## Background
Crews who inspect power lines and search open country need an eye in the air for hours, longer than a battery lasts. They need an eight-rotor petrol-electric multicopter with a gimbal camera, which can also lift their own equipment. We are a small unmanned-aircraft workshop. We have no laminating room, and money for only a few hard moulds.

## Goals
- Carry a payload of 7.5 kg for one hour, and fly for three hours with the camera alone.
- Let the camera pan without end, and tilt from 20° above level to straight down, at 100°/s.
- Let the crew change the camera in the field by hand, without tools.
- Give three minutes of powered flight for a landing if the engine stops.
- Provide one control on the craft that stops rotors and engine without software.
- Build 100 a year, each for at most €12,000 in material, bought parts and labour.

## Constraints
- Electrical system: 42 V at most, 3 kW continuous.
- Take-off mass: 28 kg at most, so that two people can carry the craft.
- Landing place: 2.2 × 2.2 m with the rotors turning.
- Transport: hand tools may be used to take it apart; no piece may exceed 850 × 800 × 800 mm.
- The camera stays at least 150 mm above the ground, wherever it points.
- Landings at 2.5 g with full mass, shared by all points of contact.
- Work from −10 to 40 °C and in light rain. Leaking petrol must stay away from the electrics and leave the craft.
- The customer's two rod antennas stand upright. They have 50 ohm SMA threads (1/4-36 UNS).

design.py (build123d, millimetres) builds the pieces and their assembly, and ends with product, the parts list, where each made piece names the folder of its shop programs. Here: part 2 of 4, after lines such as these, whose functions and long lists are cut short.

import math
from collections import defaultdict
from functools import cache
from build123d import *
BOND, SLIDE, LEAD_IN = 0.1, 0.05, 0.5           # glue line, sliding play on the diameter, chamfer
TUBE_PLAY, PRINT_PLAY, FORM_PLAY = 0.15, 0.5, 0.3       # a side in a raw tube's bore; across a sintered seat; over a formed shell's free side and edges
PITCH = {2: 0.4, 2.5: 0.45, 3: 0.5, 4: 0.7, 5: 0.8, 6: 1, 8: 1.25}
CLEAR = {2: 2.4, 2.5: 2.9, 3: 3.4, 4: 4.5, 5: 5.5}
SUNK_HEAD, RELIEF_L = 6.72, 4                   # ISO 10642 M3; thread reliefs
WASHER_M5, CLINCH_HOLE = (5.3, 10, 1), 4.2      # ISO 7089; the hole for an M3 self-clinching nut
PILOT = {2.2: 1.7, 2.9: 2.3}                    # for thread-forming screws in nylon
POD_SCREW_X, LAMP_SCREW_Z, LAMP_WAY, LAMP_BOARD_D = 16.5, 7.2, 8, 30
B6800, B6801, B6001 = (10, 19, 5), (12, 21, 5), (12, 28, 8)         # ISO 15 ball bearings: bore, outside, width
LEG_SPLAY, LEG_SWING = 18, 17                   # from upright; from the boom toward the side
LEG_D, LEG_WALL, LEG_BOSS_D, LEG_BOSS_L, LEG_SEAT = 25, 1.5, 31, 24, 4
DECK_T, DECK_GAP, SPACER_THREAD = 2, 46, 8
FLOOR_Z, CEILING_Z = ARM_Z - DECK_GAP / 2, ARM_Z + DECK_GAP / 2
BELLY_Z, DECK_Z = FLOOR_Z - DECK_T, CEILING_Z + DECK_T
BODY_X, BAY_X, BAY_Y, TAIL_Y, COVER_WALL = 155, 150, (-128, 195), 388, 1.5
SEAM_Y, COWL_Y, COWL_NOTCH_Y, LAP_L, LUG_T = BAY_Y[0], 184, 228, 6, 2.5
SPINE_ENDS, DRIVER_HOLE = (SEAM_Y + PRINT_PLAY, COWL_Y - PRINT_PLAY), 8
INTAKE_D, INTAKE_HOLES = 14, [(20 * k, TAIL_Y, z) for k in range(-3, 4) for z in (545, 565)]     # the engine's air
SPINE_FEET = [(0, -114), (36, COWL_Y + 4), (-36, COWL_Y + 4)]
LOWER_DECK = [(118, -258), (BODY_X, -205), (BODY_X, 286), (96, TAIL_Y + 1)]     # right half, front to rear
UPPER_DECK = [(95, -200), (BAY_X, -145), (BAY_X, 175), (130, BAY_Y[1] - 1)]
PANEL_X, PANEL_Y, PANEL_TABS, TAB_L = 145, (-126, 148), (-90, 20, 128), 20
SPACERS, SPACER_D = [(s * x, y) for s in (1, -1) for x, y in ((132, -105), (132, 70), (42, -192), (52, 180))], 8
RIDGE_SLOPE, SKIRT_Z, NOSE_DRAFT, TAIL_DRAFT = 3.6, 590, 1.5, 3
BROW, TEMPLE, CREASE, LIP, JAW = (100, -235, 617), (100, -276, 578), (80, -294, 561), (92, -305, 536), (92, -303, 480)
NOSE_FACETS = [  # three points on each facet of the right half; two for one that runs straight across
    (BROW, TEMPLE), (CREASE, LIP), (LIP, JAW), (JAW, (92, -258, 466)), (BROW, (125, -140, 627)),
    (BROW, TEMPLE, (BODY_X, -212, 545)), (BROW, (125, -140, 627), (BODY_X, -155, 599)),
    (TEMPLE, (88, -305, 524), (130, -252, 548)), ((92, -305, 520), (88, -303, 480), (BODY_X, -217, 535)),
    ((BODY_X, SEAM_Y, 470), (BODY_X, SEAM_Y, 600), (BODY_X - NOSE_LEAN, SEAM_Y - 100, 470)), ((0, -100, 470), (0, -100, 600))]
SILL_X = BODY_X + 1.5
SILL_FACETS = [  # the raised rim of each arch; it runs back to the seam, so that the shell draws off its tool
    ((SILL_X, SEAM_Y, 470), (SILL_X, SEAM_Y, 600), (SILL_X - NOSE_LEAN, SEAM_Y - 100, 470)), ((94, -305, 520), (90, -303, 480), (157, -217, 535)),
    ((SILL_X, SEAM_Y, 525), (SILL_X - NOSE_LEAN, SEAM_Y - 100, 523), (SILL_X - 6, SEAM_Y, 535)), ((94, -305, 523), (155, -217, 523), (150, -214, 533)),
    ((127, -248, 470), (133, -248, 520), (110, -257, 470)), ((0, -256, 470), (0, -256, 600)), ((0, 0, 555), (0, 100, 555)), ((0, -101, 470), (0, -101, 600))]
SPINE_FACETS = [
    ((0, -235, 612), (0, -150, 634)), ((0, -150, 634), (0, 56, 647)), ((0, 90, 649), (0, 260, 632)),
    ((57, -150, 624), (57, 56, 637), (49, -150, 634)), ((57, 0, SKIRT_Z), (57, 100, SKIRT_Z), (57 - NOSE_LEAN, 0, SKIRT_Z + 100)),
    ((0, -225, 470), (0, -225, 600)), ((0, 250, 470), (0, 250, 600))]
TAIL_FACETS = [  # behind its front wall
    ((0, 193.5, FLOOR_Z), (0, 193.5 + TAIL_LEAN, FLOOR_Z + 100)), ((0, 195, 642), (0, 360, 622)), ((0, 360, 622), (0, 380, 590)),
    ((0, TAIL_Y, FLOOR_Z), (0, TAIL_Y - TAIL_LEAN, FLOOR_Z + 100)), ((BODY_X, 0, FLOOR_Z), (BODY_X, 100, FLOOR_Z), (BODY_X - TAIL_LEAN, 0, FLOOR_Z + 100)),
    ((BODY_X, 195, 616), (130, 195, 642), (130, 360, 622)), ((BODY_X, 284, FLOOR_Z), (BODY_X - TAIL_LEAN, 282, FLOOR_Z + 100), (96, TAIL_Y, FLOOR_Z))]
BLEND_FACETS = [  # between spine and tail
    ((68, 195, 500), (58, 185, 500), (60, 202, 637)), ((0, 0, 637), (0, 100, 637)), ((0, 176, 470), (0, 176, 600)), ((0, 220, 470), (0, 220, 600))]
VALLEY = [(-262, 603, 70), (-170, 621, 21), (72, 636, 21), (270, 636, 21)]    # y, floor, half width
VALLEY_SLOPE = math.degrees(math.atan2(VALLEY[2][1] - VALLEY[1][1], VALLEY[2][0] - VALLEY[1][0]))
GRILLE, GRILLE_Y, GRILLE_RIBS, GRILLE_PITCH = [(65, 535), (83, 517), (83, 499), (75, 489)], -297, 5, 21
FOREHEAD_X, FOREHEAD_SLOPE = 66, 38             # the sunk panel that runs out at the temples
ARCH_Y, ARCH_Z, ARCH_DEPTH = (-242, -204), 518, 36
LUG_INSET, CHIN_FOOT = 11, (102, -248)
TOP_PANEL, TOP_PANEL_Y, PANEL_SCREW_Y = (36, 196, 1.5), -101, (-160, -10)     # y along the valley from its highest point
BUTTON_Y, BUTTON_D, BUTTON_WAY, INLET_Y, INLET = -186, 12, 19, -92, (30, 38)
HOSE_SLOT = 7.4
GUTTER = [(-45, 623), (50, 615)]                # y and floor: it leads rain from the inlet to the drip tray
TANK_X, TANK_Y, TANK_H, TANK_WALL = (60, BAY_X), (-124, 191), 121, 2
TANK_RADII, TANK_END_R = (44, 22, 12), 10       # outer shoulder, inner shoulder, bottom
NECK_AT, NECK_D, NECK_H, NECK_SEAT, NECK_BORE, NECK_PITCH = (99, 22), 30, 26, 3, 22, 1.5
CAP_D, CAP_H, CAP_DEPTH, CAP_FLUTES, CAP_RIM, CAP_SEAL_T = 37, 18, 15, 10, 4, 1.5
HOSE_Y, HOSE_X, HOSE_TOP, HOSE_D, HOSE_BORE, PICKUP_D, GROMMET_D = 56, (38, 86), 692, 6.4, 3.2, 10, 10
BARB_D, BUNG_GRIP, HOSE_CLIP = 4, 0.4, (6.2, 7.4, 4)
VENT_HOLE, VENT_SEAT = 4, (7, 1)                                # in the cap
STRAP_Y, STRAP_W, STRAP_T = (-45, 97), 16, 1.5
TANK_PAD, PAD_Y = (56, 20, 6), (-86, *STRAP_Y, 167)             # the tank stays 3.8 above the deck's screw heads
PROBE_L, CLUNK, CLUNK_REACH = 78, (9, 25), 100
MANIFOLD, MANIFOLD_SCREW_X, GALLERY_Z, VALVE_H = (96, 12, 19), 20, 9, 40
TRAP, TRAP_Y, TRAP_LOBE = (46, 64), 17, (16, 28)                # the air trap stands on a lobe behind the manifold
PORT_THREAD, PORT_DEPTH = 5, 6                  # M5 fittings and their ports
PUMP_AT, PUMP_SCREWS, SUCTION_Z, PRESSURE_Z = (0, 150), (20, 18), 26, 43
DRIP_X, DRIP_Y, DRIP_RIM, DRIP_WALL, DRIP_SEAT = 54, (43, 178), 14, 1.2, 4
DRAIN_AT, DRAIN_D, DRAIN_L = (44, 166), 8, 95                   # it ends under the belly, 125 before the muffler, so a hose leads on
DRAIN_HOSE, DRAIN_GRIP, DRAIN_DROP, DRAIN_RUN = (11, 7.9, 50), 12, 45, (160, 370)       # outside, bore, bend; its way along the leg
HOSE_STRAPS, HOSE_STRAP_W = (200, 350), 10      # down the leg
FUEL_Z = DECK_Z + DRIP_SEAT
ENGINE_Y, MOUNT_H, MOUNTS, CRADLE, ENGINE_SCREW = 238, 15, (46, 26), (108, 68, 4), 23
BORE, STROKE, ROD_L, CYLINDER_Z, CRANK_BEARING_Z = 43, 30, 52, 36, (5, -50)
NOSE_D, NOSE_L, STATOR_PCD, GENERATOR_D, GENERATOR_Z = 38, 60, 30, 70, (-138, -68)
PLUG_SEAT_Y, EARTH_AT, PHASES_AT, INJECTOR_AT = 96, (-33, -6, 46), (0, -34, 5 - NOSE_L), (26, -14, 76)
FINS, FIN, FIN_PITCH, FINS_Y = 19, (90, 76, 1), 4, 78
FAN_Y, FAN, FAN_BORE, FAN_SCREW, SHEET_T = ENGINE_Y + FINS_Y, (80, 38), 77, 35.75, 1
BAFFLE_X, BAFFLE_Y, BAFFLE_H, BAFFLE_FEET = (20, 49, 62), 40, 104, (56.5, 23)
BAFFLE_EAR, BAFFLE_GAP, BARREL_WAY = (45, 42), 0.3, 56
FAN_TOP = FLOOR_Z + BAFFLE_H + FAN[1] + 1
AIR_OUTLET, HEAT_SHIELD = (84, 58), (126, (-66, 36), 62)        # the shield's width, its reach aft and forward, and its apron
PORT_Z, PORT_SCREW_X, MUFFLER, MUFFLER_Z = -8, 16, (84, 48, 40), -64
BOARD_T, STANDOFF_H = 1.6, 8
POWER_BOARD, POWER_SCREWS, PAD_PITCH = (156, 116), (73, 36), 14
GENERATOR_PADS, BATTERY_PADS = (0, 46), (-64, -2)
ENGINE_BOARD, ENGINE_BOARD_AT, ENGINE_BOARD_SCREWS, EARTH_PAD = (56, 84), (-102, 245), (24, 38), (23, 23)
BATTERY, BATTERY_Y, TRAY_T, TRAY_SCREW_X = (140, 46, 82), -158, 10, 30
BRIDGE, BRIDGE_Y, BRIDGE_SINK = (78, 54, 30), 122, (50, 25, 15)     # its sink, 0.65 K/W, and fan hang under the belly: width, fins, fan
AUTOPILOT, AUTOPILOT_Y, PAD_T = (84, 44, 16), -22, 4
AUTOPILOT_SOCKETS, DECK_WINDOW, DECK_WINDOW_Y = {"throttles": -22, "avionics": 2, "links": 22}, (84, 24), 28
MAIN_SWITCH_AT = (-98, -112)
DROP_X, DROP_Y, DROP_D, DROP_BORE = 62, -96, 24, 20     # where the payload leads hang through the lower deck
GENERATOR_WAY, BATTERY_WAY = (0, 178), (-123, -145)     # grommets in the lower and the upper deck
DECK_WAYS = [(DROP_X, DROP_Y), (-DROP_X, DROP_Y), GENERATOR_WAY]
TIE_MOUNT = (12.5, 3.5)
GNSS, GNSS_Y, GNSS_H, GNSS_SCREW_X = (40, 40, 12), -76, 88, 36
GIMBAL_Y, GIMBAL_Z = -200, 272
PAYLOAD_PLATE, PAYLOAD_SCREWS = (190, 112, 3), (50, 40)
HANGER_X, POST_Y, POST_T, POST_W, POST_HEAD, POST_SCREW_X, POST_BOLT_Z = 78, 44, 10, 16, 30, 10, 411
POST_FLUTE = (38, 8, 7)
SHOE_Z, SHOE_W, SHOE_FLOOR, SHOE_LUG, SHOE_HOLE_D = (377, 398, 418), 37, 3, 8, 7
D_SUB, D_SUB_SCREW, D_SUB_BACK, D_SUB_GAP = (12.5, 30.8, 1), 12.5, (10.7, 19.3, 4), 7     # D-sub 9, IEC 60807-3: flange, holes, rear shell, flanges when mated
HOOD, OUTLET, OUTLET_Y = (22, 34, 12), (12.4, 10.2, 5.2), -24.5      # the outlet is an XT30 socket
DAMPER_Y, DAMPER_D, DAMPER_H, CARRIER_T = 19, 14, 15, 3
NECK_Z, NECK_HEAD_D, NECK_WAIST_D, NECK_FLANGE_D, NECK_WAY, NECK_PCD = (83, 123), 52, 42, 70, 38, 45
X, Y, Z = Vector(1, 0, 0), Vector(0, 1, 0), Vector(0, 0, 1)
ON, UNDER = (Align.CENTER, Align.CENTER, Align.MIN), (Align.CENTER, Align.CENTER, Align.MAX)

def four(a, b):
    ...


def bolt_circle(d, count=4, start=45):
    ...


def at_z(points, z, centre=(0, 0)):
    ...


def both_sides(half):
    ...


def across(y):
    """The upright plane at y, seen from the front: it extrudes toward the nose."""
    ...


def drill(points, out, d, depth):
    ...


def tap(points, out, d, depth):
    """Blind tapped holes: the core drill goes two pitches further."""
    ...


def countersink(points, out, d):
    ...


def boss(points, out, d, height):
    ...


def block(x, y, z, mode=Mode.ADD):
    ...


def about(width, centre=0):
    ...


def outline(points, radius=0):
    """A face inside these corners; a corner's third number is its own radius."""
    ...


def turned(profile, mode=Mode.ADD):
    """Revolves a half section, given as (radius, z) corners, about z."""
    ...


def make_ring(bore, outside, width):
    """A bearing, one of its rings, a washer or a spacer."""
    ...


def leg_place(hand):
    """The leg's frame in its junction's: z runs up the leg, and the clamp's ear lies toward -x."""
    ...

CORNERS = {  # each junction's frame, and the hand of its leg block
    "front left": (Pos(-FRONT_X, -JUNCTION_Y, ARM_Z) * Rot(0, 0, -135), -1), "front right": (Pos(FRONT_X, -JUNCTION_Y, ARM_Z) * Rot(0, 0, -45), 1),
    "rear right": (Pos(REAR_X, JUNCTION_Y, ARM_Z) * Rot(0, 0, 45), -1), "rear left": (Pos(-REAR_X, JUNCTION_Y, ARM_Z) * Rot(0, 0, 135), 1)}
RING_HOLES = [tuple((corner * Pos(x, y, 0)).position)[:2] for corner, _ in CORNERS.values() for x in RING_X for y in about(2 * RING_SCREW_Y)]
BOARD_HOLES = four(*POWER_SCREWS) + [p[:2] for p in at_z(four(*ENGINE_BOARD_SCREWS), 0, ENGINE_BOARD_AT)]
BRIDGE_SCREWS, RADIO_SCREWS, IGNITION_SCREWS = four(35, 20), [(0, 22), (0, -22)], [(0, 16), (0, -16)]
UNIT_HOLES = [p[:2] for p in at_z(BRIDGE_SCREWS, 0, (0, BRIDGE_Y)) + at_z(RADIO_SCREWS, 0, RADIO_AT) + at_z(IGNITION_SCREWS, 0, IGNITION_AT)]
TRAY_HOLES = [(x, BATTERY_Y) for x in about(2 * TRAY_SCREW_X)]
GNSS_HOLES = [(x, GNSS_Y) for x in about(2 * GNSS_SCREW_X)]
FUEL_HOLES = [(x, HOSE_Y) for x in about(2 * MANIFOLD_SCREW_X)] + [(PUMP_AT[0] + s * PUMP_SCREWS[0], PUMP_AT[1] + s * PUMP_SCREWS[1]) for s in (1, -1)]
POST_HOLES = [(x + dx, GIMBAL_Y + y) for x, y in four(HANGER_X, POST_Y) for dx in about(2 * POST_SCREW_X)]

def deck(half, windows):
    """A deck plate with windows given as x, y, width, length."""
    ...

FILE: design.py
def make_lower_deck():
    windows = [(0, FAN_Y, *AIR_OUTLET), (0, BRIDGE_Y, BRIDGE_SINK[0] + 5, BRIDGE_SINK[0] + 5), (0, -118, 40, 24), (0, GIMBAL_Y, 64, 60), (0, 0, 110, 80), (102, 250, 56, 70)]
    with BuildPart() as plate:
        add(deck(LOWER_DECK, windows))
        drill([(0, ENGINE_Y, DECK_T)], Z, GENERATOR_D + 4, DECK_T)
        drill(at_z(DECK_WAYS, DECK_T), Z, DROP_D, DECK_T)
        drill([(*DRAIN_AT, DECK_T)], Z, DRAIN_D + 2, DECK_T)
        drill([(*MAIN_SWITCH_AT, DECK_T)], Z, BUTTON_D + 0.2, DECK_T)
        drill(at_z(four(*MOUNTS), DECK_T, (0, ENGINE_Y)) + at_z(four(*PAYLOAD_SCREWS), DECK_T, (0, GIMBAL_Y)), Z, CLEAR[4], DECK_T)
        drill(at_z(BOARD_HOLES + UNIT_HOLES + NOSE_FEET + TAIL_FEET, DECK_T) + at_z(four(*BAFFLE_FEET), DECK_T, (0, FAN_Y)), Z, CLEAR[3], DECK_T)
    return plate.part


def make_upper_deck():
    windows = [(0, DECK_WINDOW_Y, *DECK_WINDOW)]
    windows += [(s * (TANK_X[0] - 2), y, 4, STRAP_W + 5) for s in (1, -1) for y in STRAP_Y]
    with BuildPart() as plate:
        add(deck(UPPER_DECK, windows))
        drill([(*BATTERY_WAY, DECK_T)], Z, DROP_D, DECK_T)
        drill([(*DRAIN_AT, DECK_T)], Z, DRAIN_D + 2, DECK_T)
        drill(at_z(TRAY_HOLES + GNSS_HOLES + FUEL_HOLES + SPINE_FEET, DECK_T), Z, CLEAR[3], DECK_T)
    return plate.part


def make_side_panel():
    """Stands between the decks on its tabs; x runs along the body."""
    half, edge = DECK_GAP / 2, []
    for y in PANEL_TABS:
        edge += [(y - TAB_L / 2, half, 1.6), (y - TAB_L / 2, half + DECK_T), (y + TAB_L / 2, half + DECK_T), (y + TAB_L / 2, half, 1.6)]
    edge = [(PANEL_Y[0], half), *edge, (PANEL_Y[1], half)]
    with BuildPart() as panel:
        with BuildSketch():
            add(outline(edge + [(p[0], -p[1], *p[2:]) for p in reversed(edge)]))
            with Locations(*((y, half) for y in STRAP_Y)):
                RectangleRounded(STRAP_W + 6, 6, 2, mode=Mode.SUBTRACT)
            with Locations((sum(PANEL_Y) / 2, 0)), GridLocations(20, 0, 12, 1):
                SlotOverall(26, 6, rotation=90, mode=Mode.SUBTRACT)
        extrude(amount=DECK_T)
    return panel.part


def make_deck_spacer():
    with BuildPart() as spacer:
        Cylinder(SPACER_D / 2, DECK_GAP, align=ON)
        chamfer(spacer.edges().filter_by(GeomType.CIRCLE), LEAD_IN)
        tap([(0, 0, 0)], -Z, 4, SPACER_THREAD)
        tap([(0, 0, DECK_GAP)], Z, 4, SPACER_THREAD)
    return spacer.part


# ================================================================ covers
VALLEY_PLANE = Pos(0, *VALLEY[2][:2]) * Rot(VALLEY_SLOPE, 0, 0)
VALLEY_UP, PANEL_PLACE = Plane(VALLEY_PLANE).z_dir, VALLEY_PLANE * Pos(0, 0, FORM_PLAY)
GROMMET_PLACES = [Pos(x, HOSE_Y, SPINE_FACETS[1][1][2]) * Rot(RIDGE_SLOPE, 0, 180 * (x < 0)) for x in about(2 * HOSE_X[0])]


def faceted(facets, middle, radius, inset):
    """The body that these facets and their mirror images shut in, with all creases rounded."""
    with BuildPart() as hull:
        block((-200, 200), (-400, 450), (FLOOR_Z - 30, 700))
        for points in facets:
            for side in (1, -1)[:len(points) - 1]:
                a, b, c = ([Vector(side * x, y, z) for x, y, z in points] + [Vector(points[0]) + X])[:3]
                out = (b - a).cross(c - a).normalized()
                out *= math.copysign(1, out.dot(a - Vector(middle)))
                split(bisect_by=Plane(origin=a - out * radius, z_dir=out), keep=Keep.BOTTOM)
        offset(amount=radius - inset, kind=Kind.ARC)
    return hull.part


def valley(inset):
    loft([across(y) * outline(both_sides([(w + 0.55 * inset, z - inset, 3 + inset), (w + 22 + 1.3 * inset, z + 28)])) for y, z, w in VALLEY], ruled=True, mode=Mode.SUBTRACT)


@cache
def nose(inset):
    """The nose as a solid; with an inset, the room inside it."""
    with BuildPart() as grille:
        with BuildSketch(across(GRILLE_Y + inset)):
            add(outline(both_sides(GRILLE), 10))
            if inset:
                offset(amount=0.5 * inset)
        extrude(amount=20, taper=-35)
        with BuildSketch(Plane.XY.offset(FLOOR_Z)):
            with Locations((0, GRILLE_Y + 0.5 + 1.1 * inset)), GridLocations(GRILLE_PITCH, 0, GRILLE_RIBS, 1):
                add(outline([(-9, 0), (0, -4.5, 7 - inset), (9, 0)]))
        extrude(amount=100, mode=Mode.SUBTRACT)
    with BuildPart() as body:
        add(faceted(NOSE_FACETS, (0, -200, 540), 9, inset))
        add(faceted(SPINE_FACETS, (0, 0, 540), 5, inset))
        add(faceted(SILL_FACETS, (0, -200, 490), 5, inset))
        valley(inset)
        add(grille.part, mode=Mode.SUBTRACT)
        fillet(body.edges(Select.NEW), 3.5 - inset)
        with BuildSketch(Pos(0, *TEMPLE[1:]) * Rot(FOREHEAD_SLOPE, 0, 0) * Pos(0, 25, -inset)):
            Rectangle(2 * FOREHEAD_X + 0.6 * inset, 70)
        extrude(amount=8, taper=-55, mode=Mode.SUBTRACT)
    return body.part


@cache
def tail(inset):
    """Spine and tail as a solid; with an inset, the room inside them."""
    with BuildPart() as body:
        add(faceted(TAIL_FACETS, (0, 280, 540), 9, inset))
        add(faceted(SPINE_FACETS, (0, 0, 540), 5, inset))
        add(faceted(BLEND_FACETS, (0, 200, 540), 5, inset))
        valley(inset)
    return body.part


def flank(side):
    """The canopy's side wall at the seam, with y upright and z outward."""
    return Plane(Pos(side * BODY_X, SEAM_Y, 0) * Rot(0, 0, side * (90 - NOSE_DRAFT)) * Rot(90, 0, 0))


CANOPY_LUGS = [flank(side).location * Pos(-side * 48, FLOOR_Z, SILL_X - BODY_X - COVER_WALL - LUG_INSET) * Rot(-90, 0, -90) for side in (1, -1)]
TAIL_LUGS = [Pos(x, y, FLOOR_Z) * Rot(0, 0, turn) * Pos(-COVER_WALL - LUG_INSET, 0, 0) for x, y, turn in ((BODY_X, 262, 0), (-BODY_X, 262, 180), (74, TAIL_Y, 90), (-74, TAIL_Y, 90))]
NOSE_FEET, TAIL_FEET = both_sides([CHIN_FOOT]) + [tuple(lug.position)[:2] for lug in CANOPY_LUGS], [tuple(lug.position)[:2] for lug in TAIL_LUGS]


def arch(side):
    """The opening through which a front boom leaves the canopy."""
    front, back = (side * (y - SEAM_Y) for y in ARCH_Y)
    return flank(side).location * Rot(0, side * 2 * NOSE_DRAFT, 0) * outline([(front, FLOOR_Z - 10), (front, ARCH_Z, 14), (back, ARCH_Z, 14), (back, FLOOR_Z - 10)])


def notch():
    # The tail cover's opening for the rear booms and the leads
    with BuildSketch(Pos(0, COWL_NOTCH_Y, DECK_Z + 3) * Rot(90 + TAIL_DRAFT, 0, 0)) as opening:
        Rectangle(2 * BODY_X + 20, 60, align=(Align.CENTER, Align.MAX))
    return opening.sketch


def on_valley(y, z=0):
    return (VALLEY_PLANE * Pos(0, y, z)).position


def make_canopy():
    """Lifts off the battery after four screws."""
    with BuildPart() as canopy:
        add(nose(0))
        add(nose(COVER_WALL), mode=Mode.SUBTRACT)
        split(bisect_by=Plane.XY.offset(FLOOR_Z + FORM_PLAY))
        split(bisect_by=across(SEAM_Y))
        for side in (1, -1):
            extrude(arch(side), -ARCH_DEPTH, mode=Mode.SUBTRACT)
    return canopy.part


def make_bulkhead():
    # Shuts the canopy before a tank
    rim = section(faceted(NOSE_FACETS, (0, -200, 540), 9, 0), across(SEAM_Y))
    with BuildPart() as plate:
        with BuildSketch():
            add(across(SEAM_Y).location.inverse() * rim)
            with Locations((TANK_X[0] - 2, DECK_Z + PRINT_PLAY)):
                Rectangle(BODY_X, BODY_X, align=Align.MIN, mode=Mode.INTERSECT)
        extrude(amount=SHEET_T)
    return plate.part


def make_chin_strip():
    # Bonded on the canopy's jaw, it carries the two front nuts
    (x, y), top = CHIN_FOOT, FLOOR_Z + LUG_T
    with BuildPart() as strip:
        extrude(Plane.XY.offset(FLOOR_Z) * outline(both_sides([(x + 7, y - 9), (x + 7, y + 7), (x - 20, y + 7), (x - 27, y)]), 3), LUG_T)
        extrude(Plane.YZ * outline([(y, FLOOR_Z), (y, top), (y - 9, top + 1), (y - 20, top + 3), (y - 20, FLOOR_Z)]), x - 14, both=True)
        add(nose(COVER_WALL), mode=Mode.INTERSECT)
        drill([(x, y, top), (-x, y, top)], Z, CLEAR[3], LUG_T)
    return strip.part


def cover_lug(draft):
    # Bonded on a cover's wall, which lies toward +x; the origin is under its screw
    top = LUG_INSET - 16 * math.tan(math.radians(draft))
    with BuildPart() as lug:
        extrude(Plane.XZ * outline([(-7, 0), (LUG_INSET, 0), (top, 16), (top - 2, 16), (top - 2, LUG_T, 1), (-7, LUG_T)]), 9, both=True)
        Hole(CLEAR[3] / 2)
    return lug.part


def make_canopy_lug():
    return cover_lug(0)


def make_tail_lug():
    return cover_lug(TAIL_DRAFT)


def gutter(grow):
    (front, high), (back, low) = GUTTER
    return Plane.YZ * outline([(front - grow, high - grow), (back, low - grow), (back, 700), (front - grow, 700)])


def inlet():
    with BuildSketch(Plane(on_valley(INLET_Y))) as opening:
        RectangleRounded(*INLET, 10)
    return opening.sketch


def hose_slot(side):
    # The spine lifts off past the hoses
    with BuildSketch(Plane((side * HOSE_X[0], HOSE_Y, SKIRT_Z + 28), x_dir=Y, z_dir=side * X)) as slot:
        SlotOverall(76, HOSE_SLOT, rotation=90)
    return slot.sketch


def make_spine():
    with BuildPart() as spine:
        block(about(2 * BODY_X), SPINE_ENDS, (SKIRT_Z, 700))
        add(tail(0), mode=Mode.INTERSECT)
        add(tail(COVER_WALL), mode=Mode.SUBTRACT)
        extrude(inlet(), 5, both=True, mode=Mode.SUBTRACT)
        drill([on_valley(BUTTON_Y, 1)], VALLEY_UP, BUTTON_WAY, 4)
        with Locations(*GROMMET_PLACES):
            Cylinder(GROMMET_D / 2, 6, mode=Mode.SUBTRACT)
        for side in (1, -1):
            extrude(hose_slot(side), TANK_X[0], mode=Mode.SUBTRACT)
        drill([on_valley(y, 1) for y in PANEL_SCREW_Y], VALLEY_UP, CLEAR[3], 4)
    return spine.part


def spine_stand(feet, y, seam):
    # Legs at y under a saddle that is bonded into the spine's end; the next cover laps over its lip
    out = math.copysign(1, seam)
    with BuildPart() as rebate:
        block(about(2 * BODY_X), (seam, seam + 2 * out * LAP_L), (SKIRT_Z, 700))
        add(tail(COVER_WALL + 2 * PRINT_PLAY), mode=Mode.SUBTRACT)
    with BuildPart() as stand:
        block(about(2 * BODY_X), (y - 2 * out, seam + out * LAP_L), (SKIRT_Z + 25, 700))
        add(tail(2 * COVER_WALL + 2 * PRINT_PLAY), mode=Mode.SUBTRACT)
        for x, screw in feet:
            block(about(12, x), about(3, y), (DECK_Z, 700))
            block(about(12, x), (y, screw + 5 * out), (DECK_Z, DECK_Z + LUG_T))
        add(tail(COVER_WALL), mode=Mode.INTERSECT)
        add(rebate.part, mode=Mode.SUBTRACT)
        drill(at_z(feet, DECK_Z), -Z, CLEAR[3], LUG_T)
        drill(at_z(feet, SKIRT_Z), -Z, DRIVER_HOLE if out > 0 else BUTTON_WAY, 100)
    return stand.part


def make_spine_post():
    return spine_stand(SPINE_FEET[:1], SPINE_FEET[0][1] + 13, SPINE_ENDS[0])


def make_spine_bridge():
    return spine_stand(SPINE_FEET[1:], SPINE_FEET[1][1] - 8, SPINE_ENDS[1])


def make_gutter():
    # Bonded under the spine's inlet
    half = INLET[0] / 2 + 2
    with BuildPart() as channel:
        extrude(gutter(COVER_WALL), half + 2, both=True)
        extrude(gutter(0), half, both=True, mode=Mode.SUBTRACT)
        add(tail(COVER_WALL), mode=Mode.INTERSECT)
    return channel.part


def make_tail_cover():
    """Lifts off the engine after four screws."""
    with BuildPart() as cover:
        add(tail(0))
        add(tail(COVER_WALL), mode=Mode.SUBTRACT)
        split(bisect_by=Plane.XY.offset(FLOOR_Z + FORM_PLAY))
        split(bisect_by=across(COWL_Y), keep=Keep.BOTTOM)
        extrude(notch(), COWL_NOTCH_Y - COWL_Y + 5, mode=Mode.SUBTRACT)
        drill([(0, FAN_Y, FAN_TOP)], -Z, FAN_BORE, 40)
        drill(INTAKE_HOLES, Y, INTAKE_D, 12)
    return cover.part


def make_fan_inlet():
    # Bonded under the tail cover's roof: a guard, and a collar that leads outside air to the fan
    with BuildPart() as inlet:
        boss([(0, FAN_Y, FAN_TOP)], Z, FAN_BORE + 6, 40)
        drill([(0, FAN_Y, FAN_TOP + 3)], -Z, FAN_BORE, 40)
        with BuildSketch(Plane.XY.offset(FAN_TOP)):
            with Locations((0, FAN_Y)):
                with GridLocations(8, 0, 9, 1):
                    Rectangle(6.5, FAN_BORE)
                Circle(FAN_BORE / 2 - 0.5, mode=Mode.INTERSECT)
                Rectangle(FAN_BORE, 2, mode=Mode.SUBTRACT)
        extrude(amount=3, mode=Mode.SUBTRACT)
        add(tail(COVER_WALL), mode=Mode.INTERSECT)
    return inlet.part


def make_anchor_nut():
    with BuildPart() as nut:
        turned([(1.5, 0), (5.5, 0), (5.5, 0.8), (2.7, 0.8), (2.7, 4.5), (1.5, 4.5)])
    return nut.part


def make_top_panel():
    w, l, t = TOP_PANEL
    with BuildPart() as panel:
        with BuildSketch():
            with Locations((0, TOP_PANEL_Y)):
                RectangleRounded(w, l, 5)
            with Locations((0, INLET_Y)):
                RectangleRounded(*INLET, 10, mode=Mode.SUBTRACT)
        extrude(amount=t)
        drill([(0, BUTTON_Y, t)], Z, BUTTON_D + 0.2, t)
        drill([(0, y, t) for y in PANEL_SCREW_Y], Z, CLEAR[3], t)
    return panel.part


def make_arming_button():
    with BuildPart() as button:
        with BuildSketch():
            RectangleRounded(17, 20, 2.5)
        extrude(amount=8)
        chamfer(button.edges().group_by(Axis.Z)[-1], 1)
        drill([(0, 0, 8)], Z, 12, 1.5)
        boss([(0, 0, 6)], Z, 9, 3)
        boss([(0, 0, 0)], -Z, BUTTON_D, 14)
    return button.part


# ================================================================ fuel
def tank_section(grow=0, bottom=None):
    outer, inner, low = (r + grow for r in TANK_RADII)
    x0, x1, top = TANK_X[0] - grow, TANK_X[1] + grow, TANK_H + grow
    z, r = (TANK_PAD[2] - grow, low) if bottom is None else (bottom - grow, grow)
    return outline([(x0, z, r), (x1, z, r), (x1, top, outer), (x0, top, inner)])


def tank_body(inset=0):
    """The right tank as moulded, its neck still shut; z = 0 is the upper deck."""
    with BuildPart() as body:
        extrude(across(TANK_Y[1] - inset) * tank_section(-inset), TANK_Y[1] - TANK_Y[0] - 2 * inset)
        fillet(body.edges().group_by(Axis.Y)[0] + body.edges().group_by(Axis.Y)[-1], TANK_END_R - inset)
        boss([(*NECK_AT, TANK_H - 10)], Z, NECK_D - 2 * inset, NECK_SEAT + 10 - inset)
    return body.part


@cache
def make_right_tank():
    with BuildPart() as tank:
        add(tank_body())
        add(tank_body(TANK_WALL), mode=Mode.SUBTRACT)
        countersink([(*NECK_AT, TANK_H - TANK_WALL - 1)], -Z, NECK_D)
        drill([(*NECK_AT, TANK_H + NECK_SEAT)], Z, NECK_BORE, 5)
        drill([(HOSE_X[1], HOSE_Y, TANK_H)], Z, PICKUP_D, 5)
    return tank.part


def make_left_tank():
    with BuildPart() as tank:
        add(make_right_tank())
        mirror(about=Plane.YZ, mode=Mode.REPLACE)
    return tank.part


def make_filler_neck():
    return make_ring(NECK_BORE, NECK_D, NECK_H - NECK_SEAT)


def make_tank_cap():
    with BuildPart() as cap:
        Cylinder(CAP_D / 2, CAP_H, align=ON)
        chamfer(cap.edges().sort_by(Axis.Z)[-1], 2)
        drill(at_z(bolt_circle(CAP_D + 4, CAP_FLUTES, 0), CAP_H), Z, 7, CAP_H - CAP_RIM)
        drill([(0, 0, 0)], -Z, NECK_D, CAP_DEPTH)
        drill([(0, 0, CAP_DEPTH - RELIEF_L)], -Z, NECK_D + 0.6, RELIEF_L)     # thread relief
        drill([(0, 0, CAP_H)], Z, VENT_HOLE, CAP_H)
        drill([(0, 0, CAP_H)], Z, *VENT_SEAT)
    return cap.part


def make_vent_valve():
    """Lets air into the tank and keeps the petrol in; z = 0 is the floor of its seat."""
    r, head, wall = VENT_HOLE / 2 + 0.2, VENT_SEAT[0] / 2 - 0.2, CAP_H - CAP_DEPTH - VENT_SEAT[1]
    with BuildPart() as valve:
        turned([(0.7, VENT_SEAT[1]), (head, VENT_SEAT[1]), (head, 0), (r, 0), (r, -wall), (r + 0.4, -wall), (1.5, -wall - 2), (1, -wall - 5), (0.7, -wall - 5)])
    return valve.part


def barb(z):
    """The half section of a 1/8 inch hose barb that stands at z."""
    return [(HOSE_BORE / 2, z), (HOSE_BORE / 2, z + 5), (BARB_D / 2, z + 5), (HOSE_BORE / 2 - 0.2, z + 10), (1, z + 10)]


def make_tank_pad():
    with BuildPart() as pad:
        with BuildSketch():
            RectangleRounded(*TANK_PAD[:2], 4)
        extrude(amount=TANK_PAD[2])
    return pad.part


def make_cap_seal():
    return make_ring(NECK_BORE, NECK_D - 1, CAP_SEAL_T)


def make_tank_strap():
    """Round the right tank and the deck's edge, with its buckle on the shoulder."""
    with BuildPart() as strap:
        with BuildSketch(Plane.XZ):
            add(tank_section(STRAP_T, -DECK_T))
            add(tank_section(0, -DECK_T), mode=Mode.SUBTRACT)
        extrude(amount=STRAP_W / 2, both=True)
        r = TANK_RADII[0]
        with Locations(Pos(TANK_X[1] - r, 0, TANK_H - r) * Rot(0, 28, 0) * Pos(0, 0, r + 0.5)):
            Box(20, STRAP_W + 4, 4.5, align=ON)
    return strap.part


def make_fuel_pickup():
    """Bung, barb and dip tube, which is also the level probe."""
    r, lip = PICKUP_D / 2 + BUNG_GRIP, -TANK_WALL - 0.8
    with BuildPart() as pickup:
        turned([(1, -PROBE_L - 8), (1.7, -PROBE_L - 8), (1.7, -PROBE_L), (3, -PROBE_L), (3, lip - 4), (r + BUNG_GRIP, lip), (r, lip), (r, 0), (7, 0), (7, 5), *barb(5)])
    return pickup.part


def make_clunk_line():
    """A limp hose whose felt-covered weight follows the petrol to either end of the tank; z = 0 is the tank's top."""
    floor = TANK_PAD[2] + TANK_WALL + CLUNK[0] / 2 - TANK_H
    r = -PROBE_L - 10 - floor
    with BuildPart() as line:
        with BuildLine(Plane.YZ):
            FilletPolyline((0, -PROBE_L), (0, floor), (-CLUNK_REACH, floor), radius=r)
        with BuildSketch(Plane.XY.offset(-PROBE_L)):
            Circle(2.5)
            Circle(1.5, mode=Mode.SUBTRACT)
        sweep()
        boss([(0, -CLUNK_REACH, floor)], -Y, *CLUNK)
        drill([(0, -CLUNK_REACH, floor)], Y, 3, CLUNK[1])
    return line.part


def make_fuel_hose():
    """From the pickup over to the valve in the spine; x = 0 is the craft's middle."""
    r = (HOSE_X[1] - HOSE_X[0]) / 2
    start = (HOSE_X[1], DECK_Z + TANK_H + 5)
    with BuildPart() as hose:
        with BuildLine(Plane.XZ):
            Line(start, (HOSE_X[1], HOSE_TOP - r))
            CenterArc((HOSE_X[0] + r, HOSE_TOP - r), r, 0, 180)
            Line((HOSE_X[0], HOSE_TOP - r), (HOSE_X[0], FUEL_Z + MANIFOLD[2] + VALVE_H))
        with BuildSketch(Plane(origin=(start[0], 0, start[1]))):
            Circle(HOSE_D / 2)
            Circle(HOSE_BORE / 2, mode=Mode.SUBTRACT)
        sweep()
    return hose.part


def make_grommet(bore, hole, wall):
    r = hole / 2
    with BuildPart() as grommet:
        turned([(bore / 2, 3), (r + 3.5, 3, 2), (r + 3.5, 0), (r, 0), (r, -wall), (r + 0.8, -wall), (r - 0.5, -wall - 2), (bore / 2, -wall - 2)])
    return grommet.part


def make_hose_grommet():
    # Open toward the tank, like the spine's slot
    with BuildPart() as grommet:
        add(make_grommet(7, GROMMET_D, COVER_WALL))
        block((0, GROMMET_D), about(HOSE_D), about(GROMMET_D), Mode.SUBTRACT)
    return grommet.part


GALLERY_ENDS = [((MANIFOLD[0] / 2, 0, GALLERY_Z), X), ((-MANIFOLD[0] / 2, 0, GALLERY_Z), -X), ((0, TRAP_LOBE[1], GALLERY_Z), Y)]


def make_fuel_manifold():
    """Joins the two tanks: plugged cross drillings run from under both valves to the air trap."""
    (l, w, h), (lobe, reach) = MANIFOLD, TRAP_LOBE
    with BuildPart() as manifold:
        extrude(outline(both_sides([(l / 2, -w / 2), (l / 2, w / 2), (lobe / 2, w / 2, 4.2), (lobe / 2, reach)]), 2), h)
        for at, out in GALLERY_ENDS:
            drill([at], out, 4.2, out.dot(Vector(at)) + 3)
            drill([at], out, 5, PORT_DEPTH)
        for points, d in (([(x, 0, h) for x in about(2 * HOSE_X[0])], 5), ([(0, TRAP_Y, h)], 8)):
            drill(points, Z, d - PITCH[d], h - GALLERY_Z + 3)
            drill(points, Z, d, PORT_DEPTH + 2)
        tap([(x, 0, 0) for x in about(2 * MANIFOLD_SCREW_X)], -Z, 3, 4.6)
    return manifold.part


def make_fuel_valve():
    """Drawn open."""
    with BuildPart() as valve:
        turned([(1, -PORT_THREAD), (2.5, -PORT_THREAD), (2.5, 0), (6, 0), (6, 10), (8, 10), (8, VALVE_H, 2), *barb(VALVE_H)])
    return valve.part


def make_air_trap():
    """A header tank: air gathers under its bleed screw, and the outlet draws through a filter in its middle."""
    (d, h), outlet = TRAP, SUCTION_Z - MANIFOLD[2]
    r = d / 2
    with BuildPart() as trap:
        turned([(2, -PORT_DEPTH), (4, -PORT_DEPTH), (4, 0), (r, 0, 3), (r, h, 8), (4, h), (4, h + 4), (0, h + 4), (0, h - 1), (r - 1, h - 1, 7), (r - 1, 2), (2, 2)])
        boss([(0, 8, 1)], Z, 8, h / 2)
        boss([(0, 8, outlet)], Y, BARB_D, r)
        drill([(0, 8, h / 2 + 1)], Z, 5, h / 2 + 3 - outlet)
        drill([(0, r + 8, outlet)], Y, 2.5, r)
    return trap.part


def make_drip_tray():
    """Lies under all the plumbing and drains overboard; its coaming keeps the deck's cable window dry. z = 0 is the upper deck."""
    t, (front, back) = DRIP_WALL, DRIP_Y
    plan = lambda inset: outline(both_sides([(DRIP_X - inset, front + inset, 3 - inset), (DRIP_X - inset, back - inset, 11 - inset)]))
    with BuildPart() as tray:
        extrude(plan(0), DRIP_RIM)
        extrude(Plane.XY.offset(t) * plan(t), DRIP_RIM, mode=Mode.SUBTRACT)
        block(about(2 * DRIP_X - 6), (front, front + t), (0, 3 * DRIP_RIM))        # splash wall
        block(about(DECK_WINDOW[0] + 4), (DECK_WINDOW_Y - DECK_WINDOW[1] / 2 - 2, front), (0, 5))
        block(about(DECK_WINDOW[0]), about(DECK_WINDOW[1], DECK_WINDOW_Y), (0, 5), Mode.SUBTRACT)
        block((-26, -12), (back - t, back + 14), (DRIP_RIM - 2, DRIP_RIM))          # shelf for a tie mount
        boss(at_z(FUEL_HOLES[:2] + [(0, HOSE_Y + TRAP_Y)], 0) + at_z(four(*PUMP_SCREWS), 0, PUMP_AT), Z, 10, DRIP_SEAT)
        boss([(*DRAIN_AT, 0)], -Z, DRAIN_D, DRAIN_L)
        drill([(*DRAIN_AT, t)], Z, DRAIN_D - 2 * t, DRAIN_L + t)
        drill(at_z(FUEL_HOLES, 0), -Z, CLEAR[3], DRIP_SEAT)
    return tray.part


DRAIN_HOSE_PLACE = Pos(*DRAIN_AT, 0) * Rot(0, 0, 45 - LEG_SWING)       # the drain lies in line with the rear right leg
DRAIN_LEG = CORNERS["rear right"][0] * leg_place(CORNERS["rear right"][1])
DRAIN_ASIDE = Vector(-(LEG_D + DRAIN_HOSE[0]) / 2, (DRAIN_LEG.inverse() * DRAIN_HOSE_PLACE).position.Y, 0)      # from the leg's axis to the hose's


def make_drain_hose():
    """From the tray's drain down the inner side of the rear right leg, whose lean lets the drops fall clear of the foot; x points to the leg."""
    (d, bore, bend), end_z = DRAIN_HOSE, DECK_Z - DRAIN_L
    leg = DRAIN_HOSE_PLACE.inverse() * DRAIN_LEG
    beside = [(leg * Pos(-(LEG_D + d) / 2, 0, -down)).position for down in DRAIN_RUN]
    with BuildPart() as hose:
        with BuildLine(Plane.XZ):
            FilletPolyline((0, end_z + DRAIN_GRIP), (0, end_z - DRAIN_DROP), *[(p.X, p.Z) for p in beside], radius=bend)
        with BuildSketch(Plane.XY.offset(end_z + DRAIN_GRIP)):
            Circle(d / 2)
            Circle(bore / 2, mode=Mode.SUBTRACT)
        sweep()
    return hose.part


def round_leg_and_hose(grow):
    """A face round both, with the leg at the origin and the hose toward +x."""
    leg, hose, apart = LEG_D / 2 + grow, DRAIN_HOSE[0] / 2 + grow, DRAIN_ASIDE.length
    c = (leg - hose) / apart
    s = math.sqrt(1 - c * c)
    with BuildSketch() as sketch:
        with BuildLine():
            ThreePointArc((leg * c, leg * s), (-leg, 0), (leg * c, -leg * s))
            Line((leg * c, -leg * s), (apart + hose * c, -hose * s))
            ThreePointArc((apart + hose * c, -hose * s), (apart + hose, 0), (apart + hose * c, hose * s))
            Line((apart + hose * c, hose * s), (leg * c, leg * s))
        make_face()
    return sketch.sketch


def make_hose_strap():
    with BuildPart() as strap:
        with BuildSketch():
            add(round_leg_and_hose(STRAP_T))
            add(round_leg_and_hose(0), mode=Mode.SUBTRACT)
        extrude(amount=HOSE_STRAP_W / 2, both=True)
    return strap.part


def make_fuel_pump():
    with BuildPart() as pump:
        with BuildSketch():
            RectangleRounded(2 * PUMP_SCREWS[0] + 9, 2 * PUMP_SCREWS[1] + 9, 4)
        extrude(amount=5)
        block(about(14), about(30), (5, SUCTION_Z))
        boss([(0, -18, SUCTION_Z)], Y, 26, 42)
        boss([(0, -26, SUCTION_Z)], Y, BARB_D, 8)           # inlet
        boss([(0, -4, SUCTION_Z)], Z, 18, 26)               # regulator and outlet
        boss([(0, -4, PRESSURE_Z)], Y, BARB_D, 17)
        drill([(s * PUMP_SCREWS[0], s * PUMP_SCREWS[1], 0) for s in (1, -1)], -Z, 3, 5)
    return pump.part

# ================================================================ engine and generator
def make_engine_cradle():
    with BuildPart() as cradle:
        with BuildSketch():
            RectangleRounded(*CRADLE[:2], 8)
            Circle(NOSE_D / 2 + 0.1, mode=Mode.SUBTRACT)
            with GridLocations(78, 0, 2, 1):
                RectangleRounded(18, 28, 6, mode=Mode.SUBTRACT)
        extrude(amount=CRADLE[2])
        drill(at_z(four(*MOUNTS), 0), -Z, CLEAR[4], CRADLE[2])
        drill(at_z(four(ENGINE_SCREW, ENGINE_SCREW), 0), -Z, CLEAR[5], CRADLE[2])
    return cradle.part


def make_rubber_mount(d, height, thread):
    with BuildPart() as mount:
        turned([(0, 0), (d / 2, 0), (d / 2, 3), (d / 2 - 2, height / 2, 5), (d / 2, height - 3), (d / 2, height), (0, height)])
        drill([(0, 0, 0)], -Z, thread, thread + 1)
        drill([(0, 0, height)], Z, thread, thread + 1)
    return mount.part


def make_crankcase():
    with BuildPart() as case:
        with BuildSketch():
            RectangleRounded(2 * ENGINE_SCREW + 12, 2 * ENGINE_SCREW + 12, 6)
        extrude(amount=8)
        turned([(0, -NOSE_L), (NOSE_D / 2, -NOSE_L), (NOSE_D / 2, 0), (28, 0), (28, 60, 3), (0, 60)])
        block(about(BORE + 7), (0, 32), about(BORE + 5, CYLINDER_Z))
        boss([EARTH_AT], X, 10, 10)
        drill([EARTH_AT], -X, 4, 7)
        drill([(0, 0, 56)], Z, 50, 42)
        drill([(0, 0, 14)], Z, 18, 14 - CRANK_BEARING_Z[1])
        drill([(0, 0, 0)], Z, B6001[0] + 0.4, NOSE_L)
        drill([(0, 0, z) for z in CRANK_BEARING_Z], -Z, B6001[1], B6001[2])
        drill([(0, 32, CYLINDER_Z)], Y, BORE, 32)
        drill(at_z(four(ENGINE_SCREW, ENGINE_SCREW), 0), -Z, 5, 8)
        drill(at_z(bolt_circle(STATOR_PCD), -NOSE_L), -Z, 3, 8)
    return case.part


PORT_SCREWS = [(x, FINS_Y) for x in about(2 * PORT_SCREW_X)]


def make_cylinder():
    """Its exhaust port looks down, in the barrel's wake."""
    last = FINS_Y + (FINS - 1) * FIN_PITCH / 2 + FIN[2] / 2
    with BuildPart() as cylinder:
        block(about(BORE + 9), (32, 36), about(BORE + 9, CYLINDER_Z))
        boss([(0, 32, CYLINDER_Z)], Y, BORE + 7, last - 32)
        for k in range(FINS):
            with BuildSketch(across(last - FIN_PITCH * k)):
                with Locations((0, CYLINDER_Z)):
                    RectangleRounded(*FIN[:2], 5)
            extrude(amount=FIN[2])
        block(about(22), (55, FINS_Y + 11), (PORT_Z + 6, CYLINDER_Z))
        block(about(2 * PORT_SCREW_X + 12), about(22, FINS_Y), (PORT_Z, PORT_Z + 8))
        drill(at_z(PORT_SCREWS, PORT_Z), -Z, 5, 8)
        drill([(0, FINS_Y, PORT_Z)], -Z, 16, 18)
        block(about(16), (57, FINS_Y), (2, 10), Mode.SUBTRACT)
        block(about(16), (57, 65), (2, CYLINDER_Z), Mode.SUBTRACT)
        drill([(0, 32, CYLINDER_Z)], -Y, BORE, 54)
        drill([(0, last, CYLINDER_Z)], Y, 26, last - PLUG_SEAT_Y)
        drill([(0, PLUG_SEAT_Y, CYLINDER_Z)], Y, 10, 10)        # spark plug M10 x 1
    return cylinder.part


def make_spark_plug():
    with BuildPart() as plug:
        turned([(0, -9), (5, -9), (5, 0), (8, 0), (8, 8), (9, 8), (9, 42, 3), (0, 42)])
    return plug.part


def make_muffler():
    """Hangs under the belly, in the stream of cooling air; two tubes through it let a key reach its screws."""
    w, l, h = MUFFLER
    low, top, port = MUFFLER_Z - h / 2, MUFFLER_Z + h / 2, [(0, FINS_Y, PORT_Z)]
    with BuildPart() as muffler:
        block(about(w), about(l, FINS_Y), (low, top))
        fillet(muffler.edges(), 10)
        offset(amount=-0.6, mode=Mode.SUBTRACT)
        boss(port, -Z, 18, PORT_Z - top + 0.3)
        block(about(2 * PORT_SCREW_X + 12), about(22, FINS_Y), (PORT_Z - 4, PORT_Z))
        drill(port, Z, 16, PORT_Z - top + 2)
        boss(at_z(PORT_SCREWS, low), Z, 11.2, h)
        drill(at_z(PORT_SCREWS, low), -Z, 10, h)
        drill(at_z(PORT_SCREWS, PORT_Z), Z, CLEAR[5], 4)
        boss([(0, FINS_Y + l / 2 - 0.3, MUFFLER_Z)], Y, 16, 50)     # tail pipe
        drill([(0, FINS_Y + l / 2 - 2, MUFFLER_Z)], -Y, 14.8, 55)
    return muffler.part


def make_throttle_body():
    """With injector, throttle servo and air filter, on the crankcase's reed valve."""
    with BuildPart() as intake:
        turned([(0, 60), (20, 60), (20, 65), (14, 65), (14, 90), (25, 90), (25, 112, 4), (0, 112)])
        block((-40, -10), about(24), (68, 86))
        boss([(10, 0, INJECTOR_AT[2])], X, 13, 22)
        boss([INJECTOR_AT], Y, BARB_D, 10)
    return intake.part


def make_crankshaft():
    shaft, hub = B6001[0] / 2, GENERATOR_Z[0] + 22
    with BuildPart() as crank:
        turned([(0, hub - 20), (4, hub - 20), (4, hub - 9.5), (5, hub - 9.5), (5, hub), (shaft, hub), (shaft, 13), (8, 13), (8, 15), (21, 15), (21, 31), (0, 31)])
        block((4, 6), about(10), (hub - 10, hub), Mode.SUBTRACT)        # flat for the generator
        boss([(0, STROKE / 2, 31)], Z, 9, 10)
        boss([(0, STROKE / 2, 41)], Z, 12, 1.5)
    return crank.part


def make_connecting_rod():
    with BuildPart() as rod:
        with BuildSketch():
            Rectangle(7, ROD_L, align=(Align.CENTER, Align.MIN))
            with Locations((0, 0), (0, ROD_L)):
                Circle(7.5)
                Circle(4.53, mode=Mode.SUBTRACT)
        extrude(amount=4.9, both=True)
    return rod.part


def make_piston():
    """The origin is the middle of the gudgeon pin."""
    with BuildPart() as piston:
        boss([(0, -14, 0)], Y, BORE - 0.1, 30)
        block(about(28), (-14, 11), about(10.4), Mode.SUBTRACT)
        Cylinder(4.5, 20)
    return piston.part


def make_generator_stator():
    """Its leads are potted in a saddle, which carries them out over the bell's rim."""
    low = GENERATOR_Z[0] + 8
    with BuildPart() as stator:
        turned([(7, -NOSE_L), (30, -NOSE_L), (30, -NOSE_L - 6), (22, -NOSE_L - 6), (22, low), (19, low), (19, -NOSE_L - 6), (7, -NOSE_L - 6)])
        block(about(24), (PHASES_AT[1], -NOSE_D / 2 - 1), (-NOSE_L - 6, PHASES_AT[2] + 5))
        with BuildSketch(Plane.XY.offset(low)):
            with PolarLocations(25, 18):
                Rectangle(8.4, 6)
        extrude(amount=GENERATOR_Z[1] - 2 - low)
        drill(at_z(bolt_circle(STATOR_PCD), -NOSE_L), Z, CLEAR[3], 6)
    return stator.part


def make_generator_rotor():
    r, (low, high) = GENERATOR_D / 2, GENERATOR_Z
    with BuildPart() as rotor:
        turned([(0, low + 12), (10, low + 12), (10, low), (r, low, 3), (r, high), (r - 3, high), (r - 3, low + 4), (13, low + 4), (13, low + 22), (0, low + 22)])
        for k in range(9):
            z = low + 7 + 7 * k
            turned([(r - 1, z), (r, z), (r, z + 2.5), (r - 1, z + 2.5)], Mode.SUBTRACT)
        with BuildSketch(Plane.XY.offset(low + 8)):
            with PolarLocations(r - 3.8, 14):
                Rectangle(2.4, 10)
        extrude(amount=high - low - 10)
        with BuildSketch(Plane.XY.offset(low)):
            Circle(5.01)
            with Locations((5.01, 0)):
                Rectangle(2, 10, mode=Mode.SUBTRACT)
        extrude(amount=22, mode=Mode.SUBTRACT)
        drill(at_z(bolt_circle(44, 8), low), -Z, 11, 4)
    return rotor.part


BARREL_Z = MOUNT_H + CRADLE[2] + CYLINDER_Z


def make_fan_baffle():
    """Two close round the fins as a duct, and carry the fan; the origin is on the lower deck, under the fan."""
    (lip, wall, foot), (ear_x, ear_y), half, h, t, gap = BAFFLE_X, BAFFLE_EAR, BAFFLE_Y, BAFFLE_H, SHEET_T, BAFFLE_GAP
    with BuildPart() as baffle:
        side = [(lip, h), (wall, h, 2 * t), (wall, t, t), (foot, t), (foot, 0), (wall - t, 0, 2 * t), (wall - t, h - t, t), (lip, h - t)]
        extrude(Plane.XZ * outline(side), half - 2 * t, both=True)
        block((lip, ear_x), about(2 * ear_y), (h - t, h))
        plan = [(wall, half, 2 * t), (gap, half), (gap, half - t), (wall - t, half - t, t)]
        extrude(Plane.XY.offset(4 * t) * outline(plan + [(x, -y, *r) for x, y, *r in reversed(plan)]), h - 8 * t)
        for y in about(2 * half - t):
            block((gap, ear_x - t), about(t, y), (gap, h - t - gap))
        drill([(0, half, BARREL_Z)], Y, BARREL_WAY, 2 * half)
        drill([(0, 0, h)], Z, FAN_BORE, t)
        drill([(FAN_SCREW, y, h) for y in about(2 * FAN_SCREW)], Z, CLINCH_HOLE, t)
        drill([(BAFFLE_FEET[0], y, t) for y in about(2 * BAFFLE_FEET[1])], Z, CLINCH_HOLE, t)
    return baffle.part


def shield_openings():
    with BuildSketch() as outlet:
        RectangleRounded(*AIR_OUTLET[::-1], 6)
    extrude(outlet.sketch, SHEET_T, mode=Mode.SUBTRACT)
    drill(at_z(four(*BAFFLE_FEET[::-1]), SHEET_T), Z, CLEAR[3], SHEET_T)


def make_heat_shield():
    """Bright sheet between the muffler and the belly, with an apron toward the generator; x points forward."""
    (width, (aft, reach), drop), t = HEAT_SHIELD, SHEET_T
    with BuildPart() as shield:
        extrude(Plane.XZ * outline([(aft, 0), (aft, t), (reach, t, 2 * t), (reach, -drop), (reach - t, -drop), (reach - t, 0, t)]), width / 2, both=True)
        shield_openings()
    return shield.part


def make_cooling_fan():
    size, t = FAN
    with BuildPart() as fan:
        with BuildSketch():
            RectangleRounded(size, size, 4)
        extrude(amount=4)
        Cylinder(size / 2 - 0.5, t, align=ON)
        drill([(0, 0, t)], Z, FAN_BORE, t)
        Cylinder(20, t - 2, align=ON)
        with Locations((0, 0, t / 2)), PolarLocations(28, 7):
            Box(21, 1, 22, rotation=(40, 0, 0))
        drill(at_z(four(FAN_SCREW, FAN_SCREW), 4), Z, CLEAR[3], 4)
    return fan.part


# ================================================================ electrical units
def make_cased_unit(size, screws=()):
    with BuildPart() as unit:
        Box(*size, align=ON)
        fillet(unit.edges().filter_by(Axis.Z), 3)
        chamfer(unit.edges().group_by(Axis.Z)[-1], 1)
        if screws:
            drill(at_z(screws, 0), -Z, 3, 6)
    return unit.part


def make_generator_bridge():
    with BuildPart() as bridge:
        add(make_cased_unit(BRIDGE, BRIDGE_SCREWS))
        size, fins, fan = BRIDGE_SINK
        with GridLocations(0, 4, 1, 13):
            Box(size, 1.2, fins, align=UNDER)
        block(about(size), about(size), (-fins - fan, -fins))
        drill([(0, 0, -fins)], Z, size - 3, fan)
        boss([(0, 0, -fins)], -Z, size / 2, fan)
    return bridge.part


def make_battery_tray():
    l, w, _ = BATTERY
    with BuildPart() as tray:
        with BuildSketch():
            RectangleRounded(l + 5, w + 5, 6)
        extrude(amount=TRAY_T + 14)
        with BuildSketch(Plane.XY.offset(TRAY_T)):
            RectangleRounded(l + 1, w + 1, 3)
        extrude(amount=14, mode=Mode.SUBTRACT)
        block(about(STRAP_W + 2), about(w + 5), (0, STRAP_T + 0.3), Mode.SUBTRACT)
        for side in (1, -1):
            block(about(STRAP_W + 2), (side * w / 2, side * w), (0, 30), Mode.SUBTRACT)
            block(about(26, side * 51), about(w - 12), (0, TRAY_T), Mode.SUBTRACT)
        drill([(x, 0, 0) for x in about(2 * TRAY_SCREW_X)], -Z, PILOT[2.9], TRAY_T - 1.5)
    return tray.part


def make_battery_strap():
    w, h = BATTERY[1], BATTERY[2] + TRAY_T - STRAP_T - 0.3
    with BuildPart() as strap:
        with BuildSketch(Plane.YZ):
            with Locations((0, STRAP_T + 0.3 + h / 2)):
                RectangleRounded(w + 2 * STRAP_T, h + 2 * STRAP_T, STRAP_T)
                Rectangle(w, h, mode=Mode.SUBTRACT)
        extrude(amount=STRAP_W / 2, both=True)
    return strap.part


def make_autopilot_pad():
    with BuildPart() as pad:
        with BuildSketch():
            RectangleRounded(AUTOPILOT[0] - 4, AUTOPILOT[1] - 4, 4)
            RectangleRounded(AUTOPILOT[0] - 28, AUTOPILOT[1] - 24, 4, mode=Mode.SUBTRACT)
        extrude(amount=PAD_T)
    return pad.part


def make_receiver_stand():
    x = GNSS_SCREW_X
    with BuildPart() as stand:
        with BuildSketch(Plane.XZ):
            add(outline(both_sides([(x + 1, 0), (24, GNSS_H, 4)])))
            add(outline(both_sides([(x - 1, 0), (22.3, GNSS_H - 2, 2)])), mode=Mode.SUBTRACT)
        extrude(amount=14, both=True)
        boss([(x, 0, 0), (-x, 0, 0)], Z, 9, 10)
        drill([(x, 0, 0), (-x, 0, 0)], -Z, PILOT[2.9], 9)
    return stand.part


def make_tie_mount():
    """The bundle lies along x, and the tie passes under the saddle."""
    size, h = TIE_MOUNT
    with BuildPart() as mount:
        with BuildSketch():
            RectangleRounded(size, size, 1.5)
        extrude(amount=1)
        block(about(8), about(5), (1, h))
        block(about(3.5), about(5), (1, h - 1), Mode.SUBTRACT)
    return mount.part


def bare_board(size, screws):
    with BuildPart() as board:
        with BuildSketch():
            RectangleRounded(*size, 3)
        extrude(amount=BOARD_T)
        drill(at_z(four(*screws), BOARD_T), Z, 3.2, BOARD_T)
    return board.part


def make_power_board():
    with BuildPart() as board:
        add(bare_board(POWER_BOARD, POWER_SCREWS))
        for a in about(PAD_PITCH):
            drill(at_z([(a, 0)], BOARD_T, GENERATOR_PADS) + at_z([(0, a)], BOARD_T, BATTERY_PADS), Z, 4.4, BOARD_T)
    return board.part


def make_engine_board():
    with BuildPart() as board:
        add(bare_board(ENGINE_BOARD, ENGINE_BOARD_SCREWS))
        drill([(*EARTH_PAD, BOARD_T)], Z, 2.15, BOARD_T)
    return board.part


def make_lamp_board():
    with BuildPart() as board:
        Cylinder(LAMP_BOARD_D / 2, BOARD_T, align=ON)
        drill([(0, y, BOARD_T) for y in about(2 * LAMP_SCREW_Z)], Z, 2.7, BOARD_T)
    return board.part


# ================================================================ payload mount
def make_payload_plate():
    w, l, t = PAYLOAD_PLATE
    posts = [(x, y - GIMBAL_Y) for x, y in POST_HOLES]
    heads = [(x, y - GIMBAL_Y) for x, y in RING_HOLES if abs(y - GIMBAL_Y) < l / 2 + 5]
    with BuildPart() as plate:
        with BuildSketch():
            RectangleRounded(w, l, 6)
            RectangleRounded(96, 60, 8, mode=Mode.SUBTRACT)
            with Locations(*heads):                             # room for the deck's screw heads
                Circle(5.5, mode=Mode.SUBTRACT)
        extrude(amount=t)
        drill(at_z(four(*PAYLOAD_SCREWS), t), Z, CLEAR[4], t)
        drill(at_z(posts, t), Z, CLEAR[3], t)
        countersink(at_z(posts, t), Z, SUNK_HEAD)
    return plate.part


POST_TOP = BELLY_Z - PAYLOAD_PLATE[2]


def make_hanger_post():
    """z = 0 is its top; the fluted face looks toward -y."""
    h = POST_TOP - SHOE_Z[1]
    with BuildPart() as post:
        extrude(Plane.XZ * outline(both_sides([(POST_W / 2, -h), (POST_W / 2, -26, 6), (POST_HEAD / 2, -14, 6), (POST_HEAD / 2, 0)])), POST_T / 2, both=True)
        with BuildSketch(across(-POST_T / 2)):
            with Locations((0, -23)):
                SlotOverall(*POST_FLUTE[:2], rotation=90)
        extrude(amount=-POST_FLUTE[2], mode=Mode.SUBTRACT)
        drill([(0, POST_T / 2, POST_BOLT_Z - POST_TOP)], Y, CLEAR[5], POST_T)
        tap([(x, 0, 0) for x in about(2 * POST_SCREW_X)], Z, 3, 6.5)
    return post.part


def make_hanger_shoe():
    """Hangs on two posts and carries two dampers; z = 0 is its sole."""
    step, top = SHOE_Z[1] - SHOE_Z[0], SHOE_Z[2] - SHOE_Z[0]
    end, lug = POST_Y + POST_T / 2, POST_Y - POST_T / 2
    with BuildPart() as shoe:
        extrude(Plane.XZ * outline(both_sides([(SHOE_W / 2, 0), (SHOE_W / 2, 7), (13, step), (POST_W / 2, step), (POST_W / 2, top)])), end, both=True)
        block(about(SHOE_W), about(2 * (lug - SHOE_LUG)), (SHOE_FLOOR, top), Mode.SUBTRACT)
        for side in (1, -1):
            block(about(SHOE_W), (side * lug, side * end), (step, top), Mode.SUBTRACT)
            drill([(x, side * end, 9) for x in (-9.5, 0, 9.5)], side * Y, SHOE_HOLE_D, 14)
        drill([(0, lug, POST_BOLT_Z - SHOE_Z[0])], Y, 5, 2 * lug)
        drill([(0, y, 0) for y in about(2 * DAMPER_Y)], -Z, CLEAR[3], SHOE_FLOOR)
    return shoe.part


def d_sub_screws(z):
    return [(0, y, z) for y in about(2 * D_SUB_SCREW)]


def make_gimbal_carrier():
    x, y = HANGER_X + 9, DAMPER_Y + 8
    with BuildPart() as carrier:
        extrude(outline(both_sides([(18, -30), (40, -17), (x - 20, -y), (x, -y), (x, y), (x - 20, y), (40, 17), (18, 30)]), 7), CARRIER_T)
        drill(at_z(four(HANGER_X, DAMPER_Y) + bolt_circle(NECK_PCD), 0), -Z, CLEAR[3], CARRIER_T)
        with BuildSketch():
            RectangleRounded(13, 19.6, 3.2)
        extrude(amount=CARRIER_T, mode=Mode.SUBTRACT)
        drill(d_sub_screws(0), -Z, CLEAR[2], CARRIER_T)
        drill([(58, 0, 0), (-58, 0, 0)], -Z, 20, CARRIER_T)
    return carrier.part


D_SUB_PINS = [(1.42, 2.77 * k) for k in range(-2, 3)] + [(-1.42, 2.77 * (k + 0.5)) for k in range(-2, 2)]
D_SUB_CUPS = D_SUB[2] + D_SUB_BACK[2] + 3


def d_shell(grow):
    return outline([(3.95 + grow, 8.15 + grow), (-3.95 - grow, 6.8 + grow), (-3.95 - grow, -6.8 - grow), (3.95 + grow, -8.15 - grow)], 2.5 + grow)


def make_d_sub(male):
    """z = 0 is the mating side of its flange; the solder cups point to +z."""
    with BuildPart() as connector:
        with BuildSketch():
            RectangleRounded(*D_SUB[:2], 1)
        extrude(amount=D_SUB[2])
        with BuildSketch(Plane.XY.offset(D_SUB[2])):
            RectangleRounded(*D_SUB_BACK[:2], 3)
        extrude(amount=D_SUB_BACK[2])
        boss(at_z(D_SUB_PINS, 0), Z, 1.6, D_SUB_CUPS)
        extrude(d_shell(0.6 * male), -6)
        if male:
            extrude(d_shell(0.2), -6, mode=Mode.SUBTRACT)
            boss(at_z(D_SUB_PINS, 0), -Z, 1, 5.5)
        else:
            drill(at_z(D_SUB_PINS, -6), -Z, 1.1, 5.5)
        drill(d_sub_screws(0), -Z, 3.1, D_SUB[2])
    return connector.part


def make_socket_hood():
    """Holds the socket's flange down and covers its cups; the leads enter at both sides."""
    w, l, h = HOOD
    with BuildPart() as hood:
        Box(w, l, h, align=ON)
        fillet(hood.edges().filter_by(Axis.Z), 3)
        block(about(w), about(D_SUB_BACK[1] + PRINT_PLAY), (0, h - 1.5), Mode.SUBTRACT)
        drill(d_sub_screws(0), -Z, PILOT[2.2], 8)
    return hood.part


def make_auxiliary_outlet():
    with BuildPart() as outlet:
        Box(*OUTLET, align=ON)
        drill([(OUTLET[0] / 2, y, OUTLET[2] / 2) for y in about(5)], X, 2, 6)
    return outlet.part
